**Background**

Our plant saws 200 mm wafers that are taped to flat steel film frames. The frames travel between the mounting, dicing and die attach machines in a cassette: an open-front rack that holds 25 of them. At each machine an operator sets the cassette on an elevator, which steps slot by slot while a gripper draws each frame out and returns it. Between jobs the cassettes are stacked. We need about 500 a year.

**Goals**

- One gloved hand carries a full cassette, 10 kg at most.
- A lock keeps all frames in, in any attitude. It has no loose pieces, stays open or shut by itself and needs at most 10 N from a finger. Locked, no frame moves forward more than 3 mm.
- The top wafer is shielded from fingers and falling particles, stays visible, and its shield holds no static charge.
- Full cassettes stack three high without sliding off.

**Constraints**

- Frames: 296 mm outside diameter, 276 mm over the four flats, 250 mm bore, 1.2 mm thick, about 215 g each with wafer. Only the steel may be touched.
- Elevator: flat platform; lowest slot floor 12.5 mm above it, pitch 6.34 mm, each floor within 0.1 mm of its place.
- Side guides 277 to 278.5 mm apart, with at least 5 mm of support under each side flat.
- Pushed home, a frame rests centred, its front flat flush with the cassette's front. Unlocked, nothing stands in its way.
- At rest, the cassette fits a space 320 mm wide, 305 mm deep and 235 mm high.
- Lifting gear bears three times the full weight without lasting bend; the lock bears a jolt of three times the frames' weight.
- Cleanroom air, drops of deionised water, washing with neutral detergent and drying at up to 70 °C.

The designer's answer:

**What the frames and the elevator fix**

Twenty-five mounted frames weigh 25 × 0.215 = 5.4 kg, or 53 N. I aim for about 3.4 kg empty, so 8.8 kg full. Three times that is about 260 N, my load for everything that lifts. The lock's worst case is a full cassette held mouth down: 53 N, and 160 N in a jolt. At the bottom of a stack, the plates carry their own frames and two full cassettes, about 225 N.

The slots leave little freedom. With guides 278 mm apart and the frame's 276 mm, side play is 2 mm. I make the grooves 7.6 mm deep. With a frame pushed fully to one side, the other edge still has 5.6 mm of tooth under it. At a pitch of 6.34 mm, a groove of 4.84 mm leaves teeth of 1.5 mm and gives the 1.2 mm frame 3.6 mm of free height. The depth follows from the frame too: 276 mm, so that a centred frame ends flush with the front.

**Two grooved plates, tied top and bottom**

Moulded plastic sides would be light, but if their shrinkage varies by only a tenth of a per cent, the 152 mm from first to last slot change by 0.15 mm, and I have 0.1 mm to give away. Aluminium plates milled from solid hold the pitch, but the grooves alone are 25 × 4.84 × 7.6 × 276 = 254 cm³ out of a 713 cm³ block. So I have a grooved profile extruded in 6063-T6, with 0.5 mm of stock in the grooves, and mill it to size. Grooves and bar seats are cut in one set-up.

Behind the grooves 5 mm of metal remains, which makes each plate 12.6 mm thick. That takes a 3 mm deep screw head with 2 mm under it. The screws for the rear stops lie on the centre lines of slots, so their 3.4 mm holes pass between the teeth without cutting them.

A closed floor would hold rinse water. Two flat bars of 6061-T6, 5 mm thick, do the job instead. Their ends butt in seats 9 mm deep and set the distance between the plates at the foot; the bridge sets it at the top. Bars and bridge are milled to length within 0.1 mm. The bars lie 0.5 mm above the platform, so the plates' edges do the standing.

At the back, a strip on each plate meets the frame's round shoulder with a 30° bevel. The two bevels centre the frame. Friction of 0.3 corresponds to 17°, well under 30°, so a frame does not wedge between them.

**Keeping 25 frames in with one wire**

A straight pin dropped through all the teeth would be simple, but it must be drawn up by more than 157 mm to free every slot, so it is either a loose piece or stands in the way of a stack, and it rubs in the teeth beside the wafers. A comb would hold frames more closely, but adds another 25 teeth to match to the slots. I choose a rod bent into a shallow C that turns on the right plate. Parked, its long leg lies in a groove of the outer face. To lock, it swings 302° round the front edge and stands inside, 0.5 mm off the frames' shoulders.

The pivot sits so that the 31.45 mm arms end 5° past the line to the frames' centre. By pressure alone, the frames then push the rod toward its stop, not open; friction can turn it back, so a latch must hold it. The rod rests on a spring of about 1.7 N/mm. A finger presses it down 1.9 mm, swings it and lets go, and its flat lower eye rises 1.6 mm into a key seat at either end of the swing. Pressed, the spring is 3.3 mm short of its free length: 3.3 × 1.7 = 5.6 N.

The leg is 3.9 mm hard-drawn 301 wire. Taken as simply supported at both ends, 160 N spread over the slots bends it with 80 × (93 − 38) = 4,400 N·mm. Divided by a section modulus of 5.8 mm³, that is 760 MPa in the bare wire, which spring wire bears and soft stainless does not. Friction helps here: with slippery frames, the slanted contact could raise the load by half.

The bare wire would hold, but bow. With a full cassette mouth down, it would let the middle frames out 3 mm further, or 4.5 mm with slippery frames, and only 1 mm is free. Thicker wire would not pass between plate and platform, so the leg alone gets a steel tube, 7 mm outside and 4 mm inside, slipped on before bending and crimped to the wire at its upper end. That makes it 1 + (7⁴ − 4⁴) / 3.9⁴ = 10 times as stiff, and the bow adds at most 0.5 mm.

The swing shapes its neighbours. The right plate's front corner is lowered to 182 mm, its underside is raised, and the cover loses a corner.

**A handle that vanishes under the next cassette**

A fixed handle prevents stacking. A single folding strap, thick enough to be kind to the hand at 85 N, would be some 16 mm thick and make its recess 8 mm deeper. Two U handles of 8 mm fold flat, and meet as one grip when raised. An opening of 77 mm would make the bridge 33 mm narrower, but many hands are 90 mm across the knuckles, so it is 110 mm wide. Folded, they lie 0.7 mm under the stacking face.

They lie in a bridge milled from 6061-T6 plate, 11 mm thick, with a 2 mm floor. Closed, that floor would hide a band 139 mm wide across the top wafer, so a window of 120 × 73 mm opens it between the ribs. Each 3 mm hinge pin is held in a rim and a rib, on both sides of the handle's leg. The bridge is weakest where the ribs end, 66 mm from the plate: 130 N × 66 mm = 8,600 N·mm over about 240 mm³ gives 36 MPa. The window stops 5 mm short of there; beside it, 130 × 101 over about 800 mm³ gives 16 MPa. If one handle takes all 260 N at mid-grip, 130 × 60 over at least 120 mm³ gives at most 65 MPa. 6061-T6 yields above 240 MPa.

**A cover that may grow**

The top wafer must stay visible, so the cover is 4 mm clear antistatic polycarbonate, routed, lying in a groove of each plate. Between 20 and 70 °C it outgrows the aluminium by about 0.6 mm across; it has 1.2 mm. Screws through holes would hinder that. Instead, the tips of four screws press lightly into shallow notches, with a nylon patch on the threads because liquid thread lock cracks polycarbonate.

Between the top frame and a flat cover, 16 mm stay open, enough for a finger. So strips of the same sheet are bonded under the front, cut corner and rear, with an acrylic adhesive made for polycarbonate. They form a lip 11 mm deep and leave 5 mm, as between two frames. They grow with the cover, and end 6 mm short of the plates to pass between the rear stops.

**Bought parts and assembly**

Screws, hinge pins, the shoulder screw and the plastic bush are bought. Aluminium is anodised, stainless passivated.

The handles go into the bridge and their pins are pressed in. Each plate gets its stacking pin and rear stop; the right one also gets the lock spring and bush. The left plate is screwed to the bridge, the bars follow, then the right plate. The cover slides in from the rear and is clamped. Last, the rod's upper end enters the bush, its eye is sprung under the plate, and the shoulder screw closes the lock. The wire has to twist inside its tube for that, so the tube is crimped at one end only, and its ends are sealed with epoxy afterwards.

**Check against the brief**

- Space: met. 293 × 276 × 211 mm with the rod parked, the handles folded and the pins counted. While swinging, the rod reaches 29 mm beyond the side and 18 mm ahead of the front, so in a narrow bay it must be opened beforehand.
- Slot heights: to be tested with a gauge. First and last slots are toleranced to 0.05 mm; the 23 between have only the general ±0.2 mm or more, and need the same.
- Guides: 278 mm, to be gauged, as the tolerances could add up to 0.6 mm where 0.5 mm is free; the groove depth needs a tighter one. Support: met, 5.2 mm at worst. The teeth end 131.4 mm from the centre and the frame's bore at 125 mm, so they touch only steel.
- Frame centred and flush, slots free when unlocked: met by geometry. The front flat lies 138 mm from the centre, half the depth, and the parked leg 3 mm outside the guides.
- Full mass: met, 8.8 kg of 10.
- One-handed grip: to be tested with large gloves. The opening is 110 mm wide, which leaves a hand of 90 mm across the knuckles 20 mm for the glove.
- Lifting load: met, 65 MPa of 240 at most in handles and bridge. With 130 N on one hinge pin, 65 N × 3 mm over 2.65 mm³ gives 74 MPa. The bridge's M4 screws see at most 80 N each, or 9 MPa in shear.
- Lock force: met, 5.6 N of 10. It latches at both ends, has no loose pieces, and its leg crosses all 25 slots.
- Frame movement of 3 mm: to be tested with a full cassette mouth down. With side play taken up, a frame moves (0.50 + 0.76 × 1) / 0.646 = 2.0 mm, and the bow of the leg in its tube adds up to 0.5 mm, which makes 2.5 mm. Guides at 278.5 mm would add 0.3 mm and arms 0.3 mm short another 0.5 mm, so the rod needs its own tolerance.
- Threefold jolt: to be tested. With a bare leg, the rod's ends could spread 4 to 6 mm, leaving as little as 1 mm in the bush; with the tube, a tenth of that spread is expected, about 0.6 mm. The tube takes nine tenths of the bending: 4,000 × 3.5 / 105 = 133 MPa, or 200 MPa with slippery frames. Soft 304 yields near that, so the tube must be cold-drawn.
- Stacking: met with the handles folded; the plates' edges carry the weight and the pins locate, 6 mm deep in their sockets. The hinge pins stand 60 mm apart, so the raised handles lean inward and do not fall back: the operator must fold them first. Left up, they keep the next cassette off the pins; they need springs, unless the buyer accepts folding by hand.
- Shield: met, as the cover lies over the whole wafer and its lip leaves a finger only 5 mm, or 6 mm beside the plates. Visible: met only in part. Of the wafer's 314 cm², 61 show beside the bridge and 87 through its window, or 47%; whether the bridge and handles may hide the rest, the buyer must say. Static: to be tested, on the lip too, as the adhesive may insulate it from the cover, and anodising the cover from earth; bare contacts may be needed.
- Washing: room for growth met, the rest to be tested. The bridge's recess drains through its window, but onto the flat cover, so the cassette must be tipped and blown dry. Solvents craze the cover, so it must come out before a solvent wash.
- Cleanroom air and deionised water: to be tested, for particles rubbed off in slots, hinges and lock, and for stains.
- 500 a year: not shown. The die and the milling of 1,000 plates must be quoted.

**A wafer half hidden**

Bridge and handles still cover 53% of the top wafer. If the buyer can't accept that, the handles must move off the wafer, and it has to be worked out where one hand can then lift the cassette in balance. The model that follows doesn't have this. The buyer's answer holds up its release, as does the trial of the lock mouth down.

design.py (build123d, millimetres) builds the pieces and their assembly, and ends with product, the parts list, where each made piece names the folder of its shop programs. Its other words: bodies: what moves as one, the first standing still; joins: how the copies of a body hold; joints: a tree, each at 0 in the pose drawn; after: joints that move first; holds_by: the pair that keeps a setting, or hand, or load; flexible: thin and springy; stops: copies that meet at the end of a range; springs: their two ends; order: each copy with the way it comes from, and how far; show: about six seconds of the product at work; carries: the load of its use; yearly: how many are made in a year; spec: the ratings, loads, sizes and flows of such a product; turn: leaves its place by turning; tolerances: datums, sizes and fits that matter, by piece.

FILE: design.py
"""Cassette for 25 wafers on 200 mm film frames, with folding handles and a swinging wire lock."""
from math import asin, atan, cos, degrees, radians, sqrt, tan

from build123d import *

WIDTH, DEPTH, HEIGHT = 288, 276, 205
FRONT, REAR = -DEPTH / 2, DEPTH / 2
SIDES = (-1, 1)
ON_BASE = (Align.CENTER, Align.CENTER, Align.MIN)
HANGING = (Align.CENTER, Align.CENTER, Align.MAX)
FROM_BELOW = (180, 0, 0)

# Side plates; the grooves are frame slots 200, for film frames 296 outside and 276 over the flats
FRAME_R, SLOT_SPAN = 148, 278
SLOTS, PITCH, FIRST_SLOT = 25, 6.34, 12.5
SLOT_W, SLOT_DEPTH = 4.84, 7.6
SLOT_Z = [FIRST_SLOT + SLOT_W / 2 + i * PITCH for i in range(SLOTS)]
FLARE, FLARE_L = 0.2, 4  # each mouth opens up and down
INNER_X = SLOT_SPAN / 2 - SLOT_DEPTH
PLATE_T = WIDTH / 2 - INNER_X
LEAD_IN, FRONT_EASE, EDGE, CORNER_R = 5, 1.5, 0.5, 2
LEDGE_Z, COVER_GROOVE = 182, 10
NOSE_Y, NOSE_Z = -83, 4.5  # the right plate's nose, cut back above and below for the lock's arms
NOSE_R = 3  # inside corner

# Holes for the screws
M3, M3_CLEAR, M3_BORE = 3, 3.4, 6
M4, M4_CLEAR, M4_BORE = 4, 4.5, 8
SHELF = 0.8  # the least metal between a blind hole and a slot
BLIND_Z = FIRST_SLOT - SHELF

# Bridge
BRIDGE_W, BRIDGE_T, FLOOR_T, RIM_T, BRIDGE_EDGE = 139, 11, 2, 4, 1
RIB_L, RIB_W, RIB_Y, BLOCK_X, RIB_R = 130, 17, 46, 94, 2
WINDOW_L, WINDOW_W, WINDOW_R = RIB_L - 10, 2 * RIB_Y - RIB_W - 2, 5  # shows the top wafer between the ribs
BRIDGE_Z = HEIGHT - BRIDGE_T
BRIDGE_SCREWS = [(y, BRIDGE_Z + BRIDGE_T / 2) for y in (-RIB_Y, RIB_Y)]
BRIDGE_HEAD_DEPTH = 4.4
BRIDGE_SCREW_L, BRIDGE_THREAD = 16, 9.5

# Handles
HANDLE_T, HANDLE_REACH, HANDLE_R, HANDLE_EDGE = 8, 58, 10, 2
SIDE_PLAY, FLOOR_PLAY = 0.5, 0.3
HANDLE_OUT = BRIDGE_W / 2 - RIM_T - SIDE_PLAY
HANDLE_IN = RIB_Y + RIB_W / 2 + SIDE_PLAY
GRIP_W = 10
FINGERS, FINGER_PITCH, SCALLOP, SCALLOP_R = 4, 22, 3, 7  # finger scallops
HINGE_X, HINGE_Z = 30, FLOOR_T + FLOOR_PLAY + HANDLE_T / 2
HINGE_D, HINGE_L, HINGE_SEAT, HINGE_EYE = 3, 20, 2.98, 3.2  # pressed in flush, driven out through the rib
HINGES = [Location((s * HINGE_X, t * BRIDGE_W / 2, HINGE_Z), (-t * 90, 0, 0)) for s in SIDES for t in SIDES]
HANDLE_DROOP = degrees(FLOOR_PLAY / (HANDLE_REACH - HANDLE_EDGE))  # folded, the grip lies on the floor
HANDLES_MEET, HANDLE_SWING = 118, 169.8  # alone, a handle swings on until it lies on the ribs

# Bottom bars, as (y, width); they butt in seats, which sets the width at the foot, and are screwed from below
MIDDLE_BAR, REAR_BAR, BAR_T = (-8, 18), (126, 12), 5
BARS = (MIDDLE_BAR, REAR_BAR)
BAR_Z, SEAT_DEPTH, SEAT_PLAY = 0.5, 9, 0.4
BAR_SCREW_X, BAR_SCREW_L, BAR_BORE, BAR_HEAD_DEPTH = 4, 8, 6.5, 1.7
BAR_L = 2 * (INNER_X + SEAT_DEPTH)
BAR_HOLES = [(s * (INNER_X + BAR_SCREW_X), 0) for s in SIDES]

# Rear stops; the bevel lies along the frame's round shoulder and seats it in the middle of the cassette
STOP_W, STOP_T, STOP_L = 10, 5, 166
STOP_BEVEL, STOP_ANGLE = 3, 30
STOP_SIDE = STOP_T - STOP_BEVEL * tan(radians(STOP_ANGLE))
STOP_Y = sqrt(FRAME_R ** 2 - (INNER_X - STOP_SIDE) ** 2) + STOP_W / 2
STOP_SCREWS = [(STOP_Y, SLOT_Z[0]), (STOP_Y, SLOT_Z[-2])]
STOP_SPAN = SLOT_Z[-2] - SLOT_Z[0]
STOP_SCREW_L, STOP_HEAD_DEPTH = 14, 3

# Cover; the tips of four screws stand in its shallow notches and clamp it on the ledges
COVER_T, COVER_W = 4, SLOT_SPAN - 1.2
CUT_X, CUT_Y, CUT_R, COVER_R = 85, -81, 8, 3
LIP_H, LIP_W, LIP_R = 11, 250, 1  # keeps fingers out; it passes between the rear stops
KEEPER_X, KEEPER_LEFT, KEEPER_RIGHT = 4.5, (-114, 120), (-75, 120)
KEEPERS = [(-INNER_X - KEEPER_X, y) for y in KEEPER_LEFT] + [(INNER_X + KEEPER_X, y) for y in KEEPER_RIGHT]
NOTCH_W, NOTCH_DEPTH = 5, 0.5
KEEPER_SCREW_L, KEEPER_HEAD_DEPTH = 16, 4.5  # the head stays 1 off the floor of its bore
KEEPER_Z = LEDGE_Z + COVER_T - NOTCH_DEPTH + KEEPER_SCREW_L

# Stacking pins
PIN_Y, PIN_D, PIN_H, PIN_TIP = 20, 6, 6, 1
SHANK_D, SHANK_L, SHANK_TIP, PIN_SEAT, PIN_SOCKET = 4.56, 8, 0.4, 4.5, 6.5  # the shank is knurled

# Lock rod. Parked in the outer face, it is pressed down, swung round the nose and let go.
# Locked, its arms have swung past the middle of the frames, whose load turns it toward its stop
WIRE, WIRE_TIP, ARM = 3.9, 0.3, 31.45  # the wire is 0.1 under its bush
TUBE_D, TUBE_BORE, TUBE_Z, TUBE_L = 7, 4, 12, 170  # stiffens the long leg, between the bends
CRIMP_D, CRIMP_L = 3.88, 6  # at the tube's upper end
BEND_R, ARM_TOP = 6, 190
PIVOT_X, PIVOT_Y = PLATE_T / 2, -121
PIVOT = (INNER_X + PIVOT_X, PIVOT_Y)
PARK_R, PARK_DEPTH = 4, 2
PARKED = degrees(asin((PIVOT_X + TUBE_D / 2 - PARK_DEPTH) / ARM))
PAST_CENTRE = 5
LOCKED = degrees(atan(PIVOT[0] / -PIVOT_Y)) - PAST_CENTRE
LOCK_SWING = 360 - PARKED - LOCKED
PARK_Y = PIVOT_Y + ARM * cos(radians(PARKED))

# Latch: the lower arm ends in a flat eye on a shoulder screw, and rises into a key seat at each end of the swing
EYE_T, EYE_W, EYE_HOLE, EYE_TAIL, EYE_FLAT = 0.4 * WIRE, 1.96 * WIRE, 4.1, 3.5, 4
EYE_NECK = EYE_FLAT + 1.2 * WIRE
KEY_Z, KEY_PLAY, KEY_R, KEY_TAIL, KEY_WAIST = 6.1, 0.15, 1.5, 4.6, 13
KEY_END = ARM + 4
KEY_ANGLES = (90 - PARKED, 90 + LOCKED)
SHOULDER_D, SHOULDER_L, SHOULDER_THREAD = 4, 3.5, 4
PRESS = SHOULDER_L - EYE_T
ARM_BOTTOM = KEY_Z - WIRE / 2
ELBOW, ELBOW_D, ELBOW_DEPTH = (PARK_Y - PARK_R, KEY_Z), 8, 3.5  # room for the lower bend

# Upper pivot: the rod's end slides in a bush and stands on a spring
BUSH_BORE, BUSH_D, BUSH_L, BUSH_FLANGE, BUSH_T = 4, 5.5, 6, 9.5, 0.75
SPRING_WIRE, SPRING_D, SPRING_COILS, SPRING_FREE, SPRING_L, SPRING_HOLE = 0.4, 3.6, 4, 6.7, 5.3, 4.2
SPRING_Z = SLOT_Z[-1] + SLOT_W / 2 + SHELF
END_TOP = SPRING_Z + SPRING_L


def left_outline():
    with BuildSketch() as outline:
        RectangleRounded(DEPTH, HEIGHT, CORNER_R, align=(Align.CENTER, Align.MIN))
    return outline.sketch


def rounded_outline(*corners):
    """A polygon from (x, y, radius) corners."""
    with BuildSketch() as outline:
        Polygon(*[(x, y) for x, y, _ in corners], align=None)
        for x, y, radius in corners:
            fillet(outline.vertices().sort_by_distance((x, y, 0))[0], radius)
    return outline.sketch


def right_outline():
    return rounded_outline((FRONT, 0, CORNER_R), (REAR, 0, CORNER_R), (REAR, HEIGHT, CORNER_R),
                           (NOSE_Y, HEIGHT, CORNER_R), (NOSE_Y, LEDGE_Z, NOSE_R), (FRONT, LEDGE_Z, CORNER_R))


def key_seat():
    """Room for the rod's eye and lower arm, along x from the pivot; it widens where it runs out of the plate."""
    wide, narrow = EYE_W / 2 + KEY_PLAY, WIRE / 2 + KEY_PLAY
    side = [(-KEY_TAIL, wide), (EYE_FLAT, wide), (EYE_NECK, narrow), (KEY_WAIST, narrow),
            (KEY_WAIST + wide - narrow, wide), (KEY_END, wide)]
    return rounded_outline(*[(x, -y, KEY_R) for x, y in side], *[(x, y, KEY_R) for x, y in reversed(side)])


def side_plate(outline, keepers):
    """What both plates share, right-handed: the tips of the teeth lie at x = 0."""
    with BuildPart() as plate:
        with BuildSketch(Plane.YZ):
            add(outline)
        extrude(amount=PLATE_T)
        chamfer(plate.faces().sort_by(Axis.X)[-1].edges(), EDGE)
        with BuildSketch():  # lead-in and eased outer corner
            Polygon((0, FRONT), (LEAD_IN, FRONT), (0, FRONT + LEAD_IN), align=None)
            Polygon((PLATE_T, FRONT), (PLATE_T, FRONT + FRONT_EASE), (PLATE_T - FRONT_EASE, FRONT), align=None)
        extrude(amount=HEIGHT, mode=Mode.SUBTRACT)
        with BuildSketch(Plane.YZ):  # frame slots and cover groove
            with Locations([(0, z) for z in SLOT_Z]):
                half = SLOT_W / 2
                Polygon((FRONT, -half - FLARE), (FRONT + FLARE_L, -half), (REAR, -half),
                        (REAR, half), (FRONT + FLARE_L, half), (FRONT, half + FLARE), align=None)
            with Locations((0, LEDGE_Z + COVER_GROOVE / 2)):
                Rectangle(DEPTH, COVER_GROOVE)
        extrude(amount=SLOT_DEPTH, mode=Mode.SUBTRACT)
        with BuildSketch(Plane.YZ):  # bar seats with drilled corners
            for y, width in BARS:
                with Locations((y, BAR_Z + BAR_T)):
                    Rectangle(width + 2 * SEAT_PLAY, BAR_Z + BAR_T, align=(Align.CENTER, Align.MAX))
                    with GridLocations(width + 2 * SEAT_PLAY, 0, 2, 1):
                        Circle(M3_CLEAR / 2)
        extrude(amount=SEAT_DEPTH, mode=Mode.SUBTRACT)
        with Locations(Plane.YZ.offset(PLATE_T)):
            with Locations(BRIDGE_SCREWS):
                CounterBoreHole(M4_CLEAR / 2, M4_BORE / 2, BRIDGE_HEAD_DEPTH)
            with Locations(STOP_SCREWS):
                CounterBoreHole(M3_CLEAR / 2, M3_BORE / 2, STOP_HEAD_DEPTH)
        with Locations([(KEEPER_X, y, HEIGHT) for y in keepers]):
            CounterBoreHole(M3 / 2, M3_BORE / 2, KEEPER_HEAD_DEPTH, HEIGHT - LEDGE_Z - COVER_GROOVE)
        with Locations([(BAR_SCREW_X, y, 0) for y, _ in BARS]):
            Cylinder(M3 / 2, BLIND_Z, align=ON_BASE, mode=Mode.SUBTRACT)
        with Locations((PLATE_T / 2, PIN_Y, HEIGHT)):
            Hole(PIN_SEAT / 2, SHANK_L + 1)
        with Locations(Location((PLATE_T / 2, PIN_Y, 0), FROM_BELOW)):  # socket for stacking
            Hole(PIN_SOCKET / 2, PIN_H + 1)
    return plate.part


def make_left_plate():
    return mirror(side_plate(left_outline(), KEEPER_LEFT), Plane.YZ)


def make_right_plate():
    shared, seat = side_plate(right_outline(), KEEPER_RIGHT), key_seat()
    with BuildPart() as plate:
        add(shared)
        with BuildSketch(), Locations((PLATE_T - PARK_DEPTH + PARK_R, PARK_Y)):  # parking groove
            Circle(PARK_R)
        extrude(amount=HEIGHT, mode=Mode.SUBTRACT)
        with Locations(Plane.YZ.offset(PLATE_T)), Locations(ELBOW):
            Hole(ELBOW_D / 2, ELBOW_DEPTH)
        underside = Plane((PIVOT_X, PIVOT_Y, 0))
        with BuildSketch(underside):  # room for the swing; the wedge left between the seats stops it
            parked, locked = (Vector(KEY_END, 0).rotate(Axis.Z, angle) for angle in KEY_ANGLES)
            Polygon((0, 0), locked, (-ARM, -ARM), (ARM, -ARM), (ARM, parked.Y), parked, align=None)
        extrude(amount=NOSE_Z, mode=Mode.SUBTRACT)
        with BuildSketch(underside):
            for angle in KEY_ANGLES:
                add(seat, rotation=angle)
        extrude(amount=KEY_Z, mode=Mode.SUBTRACT)
        with Locations(underside):
            Cylinder(M3 / 2, BLIND_Z, align=ON_BASE, mode=Mode.SUBTRACT)
        with Locations(underside.offset(LEDGE_Z)):
            CounterBoreHole(SPRING_HOLE / 2, BUSH_D / 2, BUSH_L, LEDGE_Z - SPRING_Z)
    return plate.part


def bridge_islands():
    """Ribs and screw blocks; the blocks run out past the bridge's ends."""
    block_l = INNER_X + 2 * RIB_R - BLOCK_X
    with BuildSketch() as islands:
        with GridLocations(0, 2 * RIB_Y, 1, 2):
            RectangleRounded(RIB_L, RIB_W, RIB_R)
        with GridLocations(2 * BLOCK_X + block_l, 2 * RIB_Y, 2, 2):
            RectangleRounded(block_l, RIB_W, RIB_R)
    return islands.sketch


def make_bridge():
    islands = bridge_islands()
    with BuildPart() as bridge:
        Box(WIDTH, BRIDGE_W, FLOOR_T, align=ON_BASE)
        with BuildSketch():
            add(islands)
            with GridLocations(0, BRIDGE_W - RIM_T, 1, 2):
                Rectangle(WIDTH, RIM_T)
        extrude(amount=BRIDGE_T)
        chamfer(bridge.edges().group_by(Axis.Z)[-1], BRIDGE_EDGE)
        Box(2 * INNER_X, BRIDGE_W, BRIDGE_T, align=ON_BASE, mode=Mode.INTERSECT)
        with BuildSketch():  # window
            RectangleRounded(WINDOW_L, WINDOW_W, WINDOW_R)
        extrude(amount=BRIDGE_T, mode=Mode.SUBTRACT)
        with Locations([Location((s * INNER_X, y, z - BRIDGE_Z), (0, s * 90, 0)) for s in SIDES for y, z in BRIDGE_SCREWS]):
            Hole(M4 / 2, BRIDGE_THREAD)
        with Locations(HINGES):
            Hole(HINGE_SEAT / 2, BRIDGE_W / 2)
    return bridge.part


def handle_outline():
    hollow = HANDLE_REACH - GRIP_W
    wave = [(hollow - SCALLOP * (i % 2), (i + 1 - FINGERS) * FINGER_PITCH / 2) for i in range(2 * FINGERS - 1)]
    heel = -HANDLE_T / 2
    with BuildSketch() as outline:
        with BuildLine():
            outer = FilletPolyline((heel, -HANDLE_OUT), (HANDLE_REACH, -HANDLE_OUT), (HANDLE_REACH, HANDLE_OUT),
                                   (heel, HANDLE_OUT), radius=HANDLE_R)
            inner = FilletPolyline((heel, -HANDLE_IN), (hollow, -HANDLE_IN), *wave, (hollow, HANDLE_IN),
                                   (heel, HANDLE_IN), radius=SCALLOP_R)
            Line(outer @ 0, inner @ 0)
            Line(outer @ 1, inner @ 1)
        make_face()
    return outline.sketch


def make_handle():
    """The hinge is the y axis."""
    outline = handle_outline()
    with BuildPart() as handle:
        extrude(outline, amount=HANDLE_T / 2, both=True)
        fillet(handle.edges().filter_by(Plane.XY).filter_by_position(Axis.X, 0, 2 * HANDLE_REACH), HANDLE_EDGE)
        with BuildSketch(Plane.XZ):  # round heels
            Rectangle(HANDLE_T, HANDLE_T, align=(Align.MAX, Align.CENTER))
            Circle(HANDLE_T / 2, mode=Mode.SUBTRACT)
        extrude(amount=BRIDGE_W, both=True, mode=Mode.SUBTRACT)
        with Locations(Plane.XZ):
            Hole(HINGE_EYE / 2)
    return handle.part


def bottom_bar(width):
    with BuildPart() as bar:
        Box(BAR_L, width, BAR_T, align=ON_BASE)
        with Locations(Rotation(FROM_BELOW)), Locations(BAR_HOLES):
            CounterBoreHole(M3_CLEAR / 2, BAR_BORE / 2, BAR_HEAD_DEPTH)
    return bar.part


def make_middle_bar():
    return bottom_bar(MIDDLE_BAR[1])


def make_rear_bar():
    return bottom_bar(REAR_BAR[1])


def make_rear_stop():
    """Its back, at x = 0, lies on the teeth."""
    with BuildPart() as stop:
        with BuildSketch():
            side, half = STOP_SIDE, STOP_W / 2
            Polygon((0, -half), (side, -half), (STOP_T, STOP_BEVEL - half), (STOP_T, half - STOP_BEVEL),
                    (side, half), (0, half), align=None)
        extrude(amount=STOP_L / 2, both=True)
        with Locations(Plane.YZ), GridLocations(0, STOP_SPAN, 1, 2):
            Hole(M3 / 2)
    return stop.part


def cover_outline():
    edge = COVER_W / 2
    return rounded_outline((-edge, FRONT, COVER_R), (CUT_X, FRONT, CUT_R), (CUT_X, CUT_Y, COVER_R),
                           (edge, CUT_Y, COVER_R), (edge, REAR, COVER_R), (-edge, REAR, COVER_R))


def front_lip_outline():
    """Along the cover's front and cut corner."""
    end, inner_x, inner_y = LIP_W / 2, CUT_X - COVER_T, CUT_Y + COVER_T
    return rounded_outline((-end, FRONT, LIP_R), (CUT_X, FRONT, CUT_R), (CUT_X, CUT_Y, COVER_R), (end, CUT_Y, LIP_R),
                           (end, inner_y, LIP_R), (inner_x, inner_y, LIP_R), (inner_x, FRONT + COVER_T, LIP_R),
                           (-end, FRONT + COVER_T, LIP_R))


def make_cover():
    """The lips are bonded on."""
    outline, front_lip = cover_outline(), front_lip_outline()
    with BuildPart() as cover:
        extrude(outline, amount=COVER_T)
        extrude(front_lip, amount=-LIP_H)
        with Locations((0, REAR, 0)):
            Box(LIP_W, COVER_T, LIP_H, align=(Align.CENTER, Align.MAX, Align.MAX))
        with BuildSketch(Plane.XY.offset(COVER_T)):  # notches for the screws' tips, with room to grow
            for x, y in KEEPERS:
                SlotCenterPoint((x / abs(x) * COVER_W / 2, y), (x, y), NOTCH_W)
        extrude(amount=-NOTCH_DEPTH, mode=Mode.SUBTRACT)
    return cover.part


def make_lock_rod():
    """The pivot is the z axis."""
    with BuildPart() as rod:
        with BuildLine(Plane.XZ):
            FilletPolyline((0, END_TOP), (0, ARM_TOP), (ARM, ARM_TOP), (ARM, ARM_BOTTOM), (EYE_NECK, ARM_BOTTOM), radius=BEND_R)
        with BuildSketch(Plane.XY.offset(END_TOP)):
            Circle(WIRE / 2)
        sweep()
        chamfer(rod.faces().filter_by(Plane.XY).edges(), WIRE_TIP)
        with BuildSketch(Plane.YZ.offset(EYE_NECK)), Locations((0, ARM_BOTTOM)):
            Circle(WIRE / 2)
        with BuildSketch(Plane.YZ.offset(EYE_FLAT)) as flat, Locations((0, KEY_Z - EYE_T / 2)):
            Rectangle(EYE_W, EYE_T)
        loft()
        extrude(flat.sketch, amount=-EYE_FLAT - EYE_TAIL)
        Cylinder(EYE_HOLE / 2, KEY_Z, align=ON_BASE, mode=Mode.SUBTRACT)
    return rod.part


def make_lock_tube():
    with BuildPart() as tube:
        Cylinder(TUBE_D / 2, TUBE_L, align=ON_BASE)
        Cylinder(CRIMP_D / 2, TUBE_L, align=ON_BASE, mode=Mode.SUBTRACT)
        Cylinder(TUBE_BORE / 2, TUBE_L - CRIMP_L, align=ON_BASE, mode=Mode.SUBTRACT)
    return tube.part


def make_lock_spring():
    with BuildPart() as spring:
        Cylinder(SPRING_D / 2, SPRING_L, align=ON_BASE)
        Hole(SPRING_D / 2 - SPRING_WIRE)
    return spring.part


def make_stacking_pin():
    with BuildPart() as pin:
        Cylinder(PIN_D / 2, PIN_H, align=ON_BASE)
        Cylinder(SHANK_D / 2, SHANK_L, align=HANGING)
        chamfer(pin.edges().sort_by(Axis.Z)[-1], PIN_TIP)
        chamfer(pin.edges().sort_by(Axis.Z)[0], SHANK_TIP)
    return pin.part


def make_cap_screw(d, length):
    """ISO 4762."""
    head, key = {M3: (5.5, 2.5), M4: (7, 3)}[d]
    with BuildPart() as screw:
        Cylinder(head / 2, d, align=ON_BASE)
        chamfer(screw.edges().sort_by(Axis.Z)[-1], d / 10)
        Cylinder(d / 2, length, align=HANGING)
        with BuildSketch(Plane.XY.offset(d)):
            RegularPolygon(key / 2, 6, major_radius=False)
        extrude(amount=-0.55 * d, mode=Mode.SUBTRACT)
    return screw.part


def make_bar_screw(head=5.7, height=1.65, dome=1.4, key=2, socket=1.1):
    """ISO 7380 M3."""
    with BuildPart() as screw:
        Cylinder(head / 2, height, align=ON_BASE)
        fillet(screw.edges().sort_by(Axis.Z)[-1], dome)
        Cylinder(M3 / 2, BAR_SCREW_L, align=HANGING)
        with BuildSketch(Plane.XY.offset(height)):
            RegularPolygon(key / 2, 6, major_radius=False)
        extrude(amount=-socket, mode=Mode.SUBTRACT)
    return screw.part


def make_pivot_screw(head=7, height=1.8, slot=0.8):
    """Shoulder screw with the head of DIN 923 M3; the shoulder seats at z = 0."""
    with BuildPart() as screw:
        Cylinder(M3 / 2, SHOULDER_THREAD, align=HANGING)
        Cylinder(SHOULDER_D / 2, SHOULDER_L, align=ON_BASE)
        with Locations((0, 0, SHOULDER_L + height)):
            Cylinder(head / 2, height, align=HANGING)
            Box(head, slot, height / 2, align=HANGING, mode=Mode.SUBTRACT)
    return screw.part


def make_pivot_bush():
    """The flange seats at z = 0."""
    with BuildPart() as bush:
        Cylinder(BUSH_FLANGE / 2, BUSH_T, align=ON_BASE)
        Cylinder(BUSH_D / 2, BUSH_L - BUSH_T, align=HANGING)
        with Locations((0, 0, BUSH_T)):
            CounterSinkHole(BUSH_BORE / 2, BUSH_BORE / 2 + BUSH_T / 3, counter_sink_angle=90)
    return bush.part


def make_hinge_pin():
    """ISO 2338."""
    with BuildPart() as pin:
        Cylinder(HINGE_D / 2, HINGE_L, align=ON_BASE)
        chamfer(pin.edges().filter_by(GeomType.CIRCLE), HINGE_D / 10)
    return pin.part


if __name__ == "__main__":
    handle, stop, pin, hinge_pin = make_handle(), make_rear_stop(), make_stacking_pin(), make_hinge_pin()
    bridge_screw, stop_screw = make_cap_screw(M4, BRIDGE_SCREW_L), make_cap_screw(M3, STOP_SCREW_L)
    cover_screw, bar_screw = make_cap_screw(M3, KEEPER_SCREW_L), make_bar_screw()
    assembly = Compound(children=[
        Location((-INNER_X, 0, 0)) * make_left_plate(),  # Left plate-1
        Location((INNER_X, 0, 0)) * make_right_plate(),  # Right plate-1
        Location((0, 0, BRIDGE_Z)) * make_bridge(),  # Bridge-1
        Location((-HINGE_X, 0, BRIDGE_Z + HINGE_Z), (0, -HANDLE_DROOP, 180)) * handle,  # Handle-1
        Location((HINGE_X, 0, BRIDGE_Z + HINGE_Z), (0, HANDLE_DROOP, 0)) * handle,  # Handle-2
        Location((0, MIDDLE_BAR[0], BAR_Z)) * make_middle_bar(),  # Middle bar-1
        Location((0, REAR_BAR[0], BAR_Z)) * make_rear_bar(),  # Rear bar-1
        Location((-INNER_X, STOP_Y, SLOT_Z[0] + STOP_SPAN / 2)) * stop,  # Rear stop-1
        Location((INNER_X, STOP_Y, SLOT_Z[0] + STOP_SPAN / 2), (0, 0, 180)) * stop,  # Rear stop-2
        Location((0, 0, LEDGE_Z)) * make_cover(),  # Cover-1
        Location((*PIVOT, 0), (0, 0, 90 - PARKED)) * make_lock_rod(),  # Lock rod-1
        Location((*PIVOT, 0), (0, 0, 90 - PARKED)) * Pos(ARM, 0, TUBE_Z) * make_lock_tube(),  # Lock tube-1
        Location((*PIVOT, SPRING_Z)) * make_lock_spring(),  # Lock spring-1
        Location((*PIVOT, LEDGE_Z)) * make_pivot_bush(),  # Pivot bush-1
        Location((*PIVOT, KEY_Z), FROM_BELOW) * make_pivot_screw(),  # Pivot screw-1
        *[Location((s * (INNER_X + PLATE_T / 2), PIN_Y, HEIGHT)) * pin for s in SIDES],  # Stacking pin
        *[Location((0, 0, BRIDGE_Z)) * place * Pos(Z=-HINGE_L) * hinge_pin for place in HINGES],  # Hinge pin
        *[Location((s * (WIDTH / 2 - BRIDGE_HEAD_DEPTH), y, z), (0, s * 90, 0)) * bridge_screw for s in SIDES for y, z in BRIDGE_SCREWS],  # Bridge screw
        *[Location((s * (WIDTH / 2 - STOP_HEAD_DEPTH), y, z), (0, s * 90, 0)) * stop_screw for s in SIDES for y, z in STOP_SCREWS],  # Stop screw
        *[Location((x, y, BAR_Z + BAR_HEAD_DEPTH), FROM_BELOW) * bar_screw for x, _ in BAR_HOLES for y, _ in BARS],  # Bar screw
        *[Location((x, y, KEEPER_Z)) * cover_screw for x, y in KEEPERS],  # Cover screw
    ])


def copies(name, *numbers):
    return [f"{name}-{n}" for n in numbers]


def put(names, way, travel):
    return {"put": names, "from": way, "travel": travel}


def swing_lock(angle):
    return [{"move": {"lock.slide": PRESS}, "seconds": 0.3}, {"move": {"lock.turn": angle}, "seconds": 1.3},
            {"move": {"lock.slide": 0}, "seconds": 0.3}]


def plate_tolerances(hand):
    """The slots are gauged from the edge that stands on the elevator."""
    return {"general": "ISO 2768-mK",
            "datums": [[hand * PLATE_T / 2, STOP_Y, 0], [0, 0, HEIGHT - BRIDGE_T / 2], [hand * SEAT_DEPTH, REAR, HEIGHT / 2]],
            "features": [{"at": [hand * SLOT_DEPTH / 2, PIN_Y, z - SLOT_W / 2], "place": 0.05} for z in (SLOT_Z[0], SLOT_Z[-1])]
            + [{"at": [hand * SEAT_DEPTH, y, BAR_T / 2], "place": 0.05} for y, _ in BARS]}


def length_tolerances(length, width):
    """Bridge and bars set the span of the slots."""
    return {"general": "ISO 2768-mK", "datums": [[-length / 2, 0, 1], [length / 3, 0, 0], [0, -width / 2, 1]],
            "features": [{"at": [length / 2, 0, 1], "place": 0.1}]}


LEFT, RIGHT, AHEAD, BEHIND, BELOW, ABOVE = [-1, 0, 0], [1, 0, 0], [0, -1, 0], [0, 1, 0], [0, 0, -1], [0, 0, 1]
ANODISED = {"material": "aluminium 6061-T6", "finish": "black anodised aluminium"}
EXTRUDED = {**ANODISED, "material": "aluminium 6063-T6"}
STAINLESS = {"material": "stainless steel 304", "finish": "stainless steel"}

product = {
    "name": "Wafer frame cassette, 200 mm, 25 slots",
    "yearly": 500,
    "pieces": {
        "Left plate": {"folder": "left_plate", **EXTRUDED},
        "Right plate": {"folder": "right_plate", **EXTRUDED},
        "Bridge": {"folder": "bridge", **ANODISED},
        "Handle": {"folder": "handle", **ANODISED},
        "Middle bar": {"folder": "middle_bar", **ANODISED},
        "Rear bar": {"folder": "rear_bar", **ANODISED},
        "Rear stop": {"folder": "rear_stop", **ANODISED},
        "Cover": {"folder": "cover", "material": "PC ESD", "finish": "clear"},
        "Lock rod": {"folder": "lock_rod", "flexible": True, **STAINLESS, "material": "stainless spring steel 301"},
        "Lock tube": {"folder": "lock_tube", **STAINLESS},
        "Lock spring": {"folder": "lock_spring", **STAINLESS},
        "Stacking pin": {"folder": "stacking_pin", "material": "stainless steel 303", "finish": "stainless steel"},
        "Pivot bush": {"bought": "flanged plain bush 4 x 5.5 x 6, flange 9.5, plastic", "grams": 0.15,
                       "material": "filled pa6 with solid lubricant", "finish": "dark grey plastic"},
        "Pivot screw": {"bought": "slotted shoulder screw 4 x 3.5, M3, thread lock", "grams": 1, **STAINLESS,
                        "threads": [{"male": True, "d": M3, "pitch": 0.5, "from": [0, 0, 0], "to": [0, 0, -SHOULDER_THREAD]}]},
        "Hinge pin": {"bought": "ISO2338 3x20", **STAINLESS},
        "Bridge screw": {"bought": f"ISO4762 M4x{BRIDGE_SCREW_L}", **STAINLESS},
        "Stop screw": {"bought": f"ISO4762 M3x{STOP_SCREW_L}", **STAINLESS},
        "Cover screw": {"bought": f"ISO4762 M3x{KEEPER_SCREW_L}, nylon patch", **STAINLESS},
        "Bar screw": {"bought": f"ISO7380 M3x{BAR_SCREW_L}", **STAINLESS},
    },
    "bodies": {"frame": ["Left plate-1"], "left handle": ["Handle-1"], "right handle": ["Handle-2"], "rod": ["Lock rod-1", "Lock tube-1"]},
    "joins": [
        ["Stacking pin-1", "Left plate-1", "press"],
        ["Stacking pin-2", "Right plate-1", "press"],
        ["Pivot bush-1", "Right plate-1", "press"],
        ["Lock tube-1", "Lock rod-1", "press"],
        *[[name, "Bridge-1", "press"] for name in copies("Hinge pin", 1, 2, 3, 4)],
    ],
    "joints": [
        {"name": "left lift", "type": "hinge", "on": "frame", "moves": "left handle", "axis": BEHIND,
         "at": [-HINGE_X, 0, BRIDGE_Z + HINGE_Z], "range": [0, HANDLE_SWING], "holds_by": "hand"},
        {"name": "right lift", "type": "hinge", "on": "frame", "moves": "right handle", "axis": AHEAD,
         "at": [HINGE_X, 0, BRIDGE_Z + HINGE_Z], "range": [0, HANDLE_SWING], "holds_by": "hand"},
        {"name": "lock", "type": "turn-slide", "on": "frame", "moves": "rod", "axis": BELOW, "at": [*PIVOT, LEDGE_Z - BUSH_L / 2],
         "range": {"slide": [0, PRESS], "turn": [0, LOCK_SWING]}, "after": {"lock.slide": PRESS},
         "holds_by": ["Lock rod-1", "Right plate-1"]},
    ],
    "stops": [
        {"joint": "left lift", "at": 0, "between": ["Handle-1", "Bridge-1"]},
        {"joint": "right lift", "at": 0, "between": ["Handle-2", "Bridge-1"]},
        {"joint": "left lift", "at": HANDLE_SWING, "between": ["Handle-1", "Bridge-1"]},
        {"joint": "right lift", "at": HANDLE_SWING, "between": ["Handle-2", "Bridge-1"]},
        {"joint": "lock.turn", "at": 0, "between": ["Lock tube-1", "Right plate-1"]},
        {"joint": "lock.turn", "at": LOCK_SWING, "between": ["Lock rod-1", "Right plate-1"]},
        {"joint": "lock.slide", "at": 0, "between": ["Lock rod-1", "Right plate-1"]},
        {"joint": "lock.slide", "at": PRESS, "between": ["Lock rod-1", "Pivot screw-1"]},
    ],
    "springs": [{"copy": "Lock spring-1", "from": ["frame", [*PIVOT, SPRING_Z]], "to": ["rod", [*PIVOT, END_TOP]]}],
    "order": [
        {"put": ["Bridge-1"]},
        put(copies("Handle", 1, 2), ABOVE, 20),
        put(copies("Hinge pin", 1, 3), AHEAD, 30),
        put(copies("Hinge pin", 2, 4), BEHIND, 30),
        {"group": "left side", "steps": [
            {"put": ["Left plate-1"]},
            put(["Stacking pin-1"], ABOVE, 20),
            put(["Rear stop-1"], RIGHT, 20),
            put(copies("Stop screw", 1, 2), LEFT, 30)]},
        {"group": "right side", "steps": [
            {"put": ["Right plate-1"]},
            put(["Lock spring-1"], ABOVE, 20),
            put(["Pivot bush-1"], ABOVE, 20),
            put(["Stacking pin-2"], ABOVE, 20),
            put(["Rear stop-2"], LEFT, 20),
            put(copies("Stop screw", 3, 4), RIGHT, 30)]},
        put(["@left side"], LEFT, 40),
        put(copies("Bridge screw", 1, 2), LEFT, 30),
        put(["Middle bar-1", "Rear bar-1"], RIGHT, 20),
        put(copies("Bar screw", 1, 2), BELOW, 20),
        put(["@right side"], RIGHT, 40),
        put(copies("Bridge screw", 3, 4), RIGHT, 30),
        put(copies("Bar screw", 3, 4), BELOW, 20),
        put(["Cover-1"], BEHIND, DEPTH + 10),
        put(copies("Cover screw", 1, 2, 3, 4), ABOVE, 30),
        {"group": "stiffened rod", "steps": [  # the wire goes through the tube while still straight
            {"put": ["Lock tube-1"]},
            put(["Lock rod-1"], ABOVE, TUBE_L)]},
        # the rod's end goes down into the bush with the eye sprung aside, and the eye slips under the nose
        {"put": ["@stiffened rod"], "path": [[0, 0, LEDGE_Z + BUSH_T - END_TOP], [30, 0, 0]]},
        put(["Pivot screw-1"], BELOW, 20),
    ],
    "show": [
        *swing_lock(LOCK_SWING),
        {"move": {"left lift": HANDLES_MEET, "right lift": HANDLES_MEET}, "seconds": 1.2},
        {"move": {"left lift": 0, "right lift": 0}, "seconds": 1},
        *swing_lock(0),
    ],
    "carries": [{"on": ["Left plate-1", "Right plate-1"], "newtons": 225}],  # 25 wafers and two full cassettes on top
    "tolerances": {
        "Left plate": plate_tolerances(-1),
        "Right plate": plate_tolerances(1),
        "Bridge": length_tolerances(2 * INNER_X, BRIDGE_W),
        "Middle bar": length_tolerances(BAR_L, MIDDLE_BAR[1]),
        "Rear bar": length_tolerances(BAR_L, REAR_BAR[1]),
    },
    "spec": {
        "size": [WIDTH + TUBE_D - PARK_DEPTH, DEPTH, HEIGHT + PIN_H], "grams": 3400, "wafer": 200,
        "range_c": [10, 70], "celsius": [10, 70],
        "mates": [*[[plate, "frame slots 200", [0, 0, SLOT_Z[SLOTS // 2] - SLOT_W / 2], ABOVE] for plate in ("Left plate-1", "Right plate-1")],
                  *[[plate, face] for plate in ("Left plate-1", "Right plate-1") for face in ("elevator seat", "stacking face")]],
        "loads": [{"on": "Bridge-1", "newtons": 260, "way": ABOVE},  # three times the loaded weight
                  {"on": "Handle-2", "newtons": 260, "way": RIGHT},  # the same along the legs of one raised handle
                  {"on": "Lock rod-1", "newtons": 160, "way": AHEAD}],  # three times 25 wafers, mouth down, along the arms
    },
}
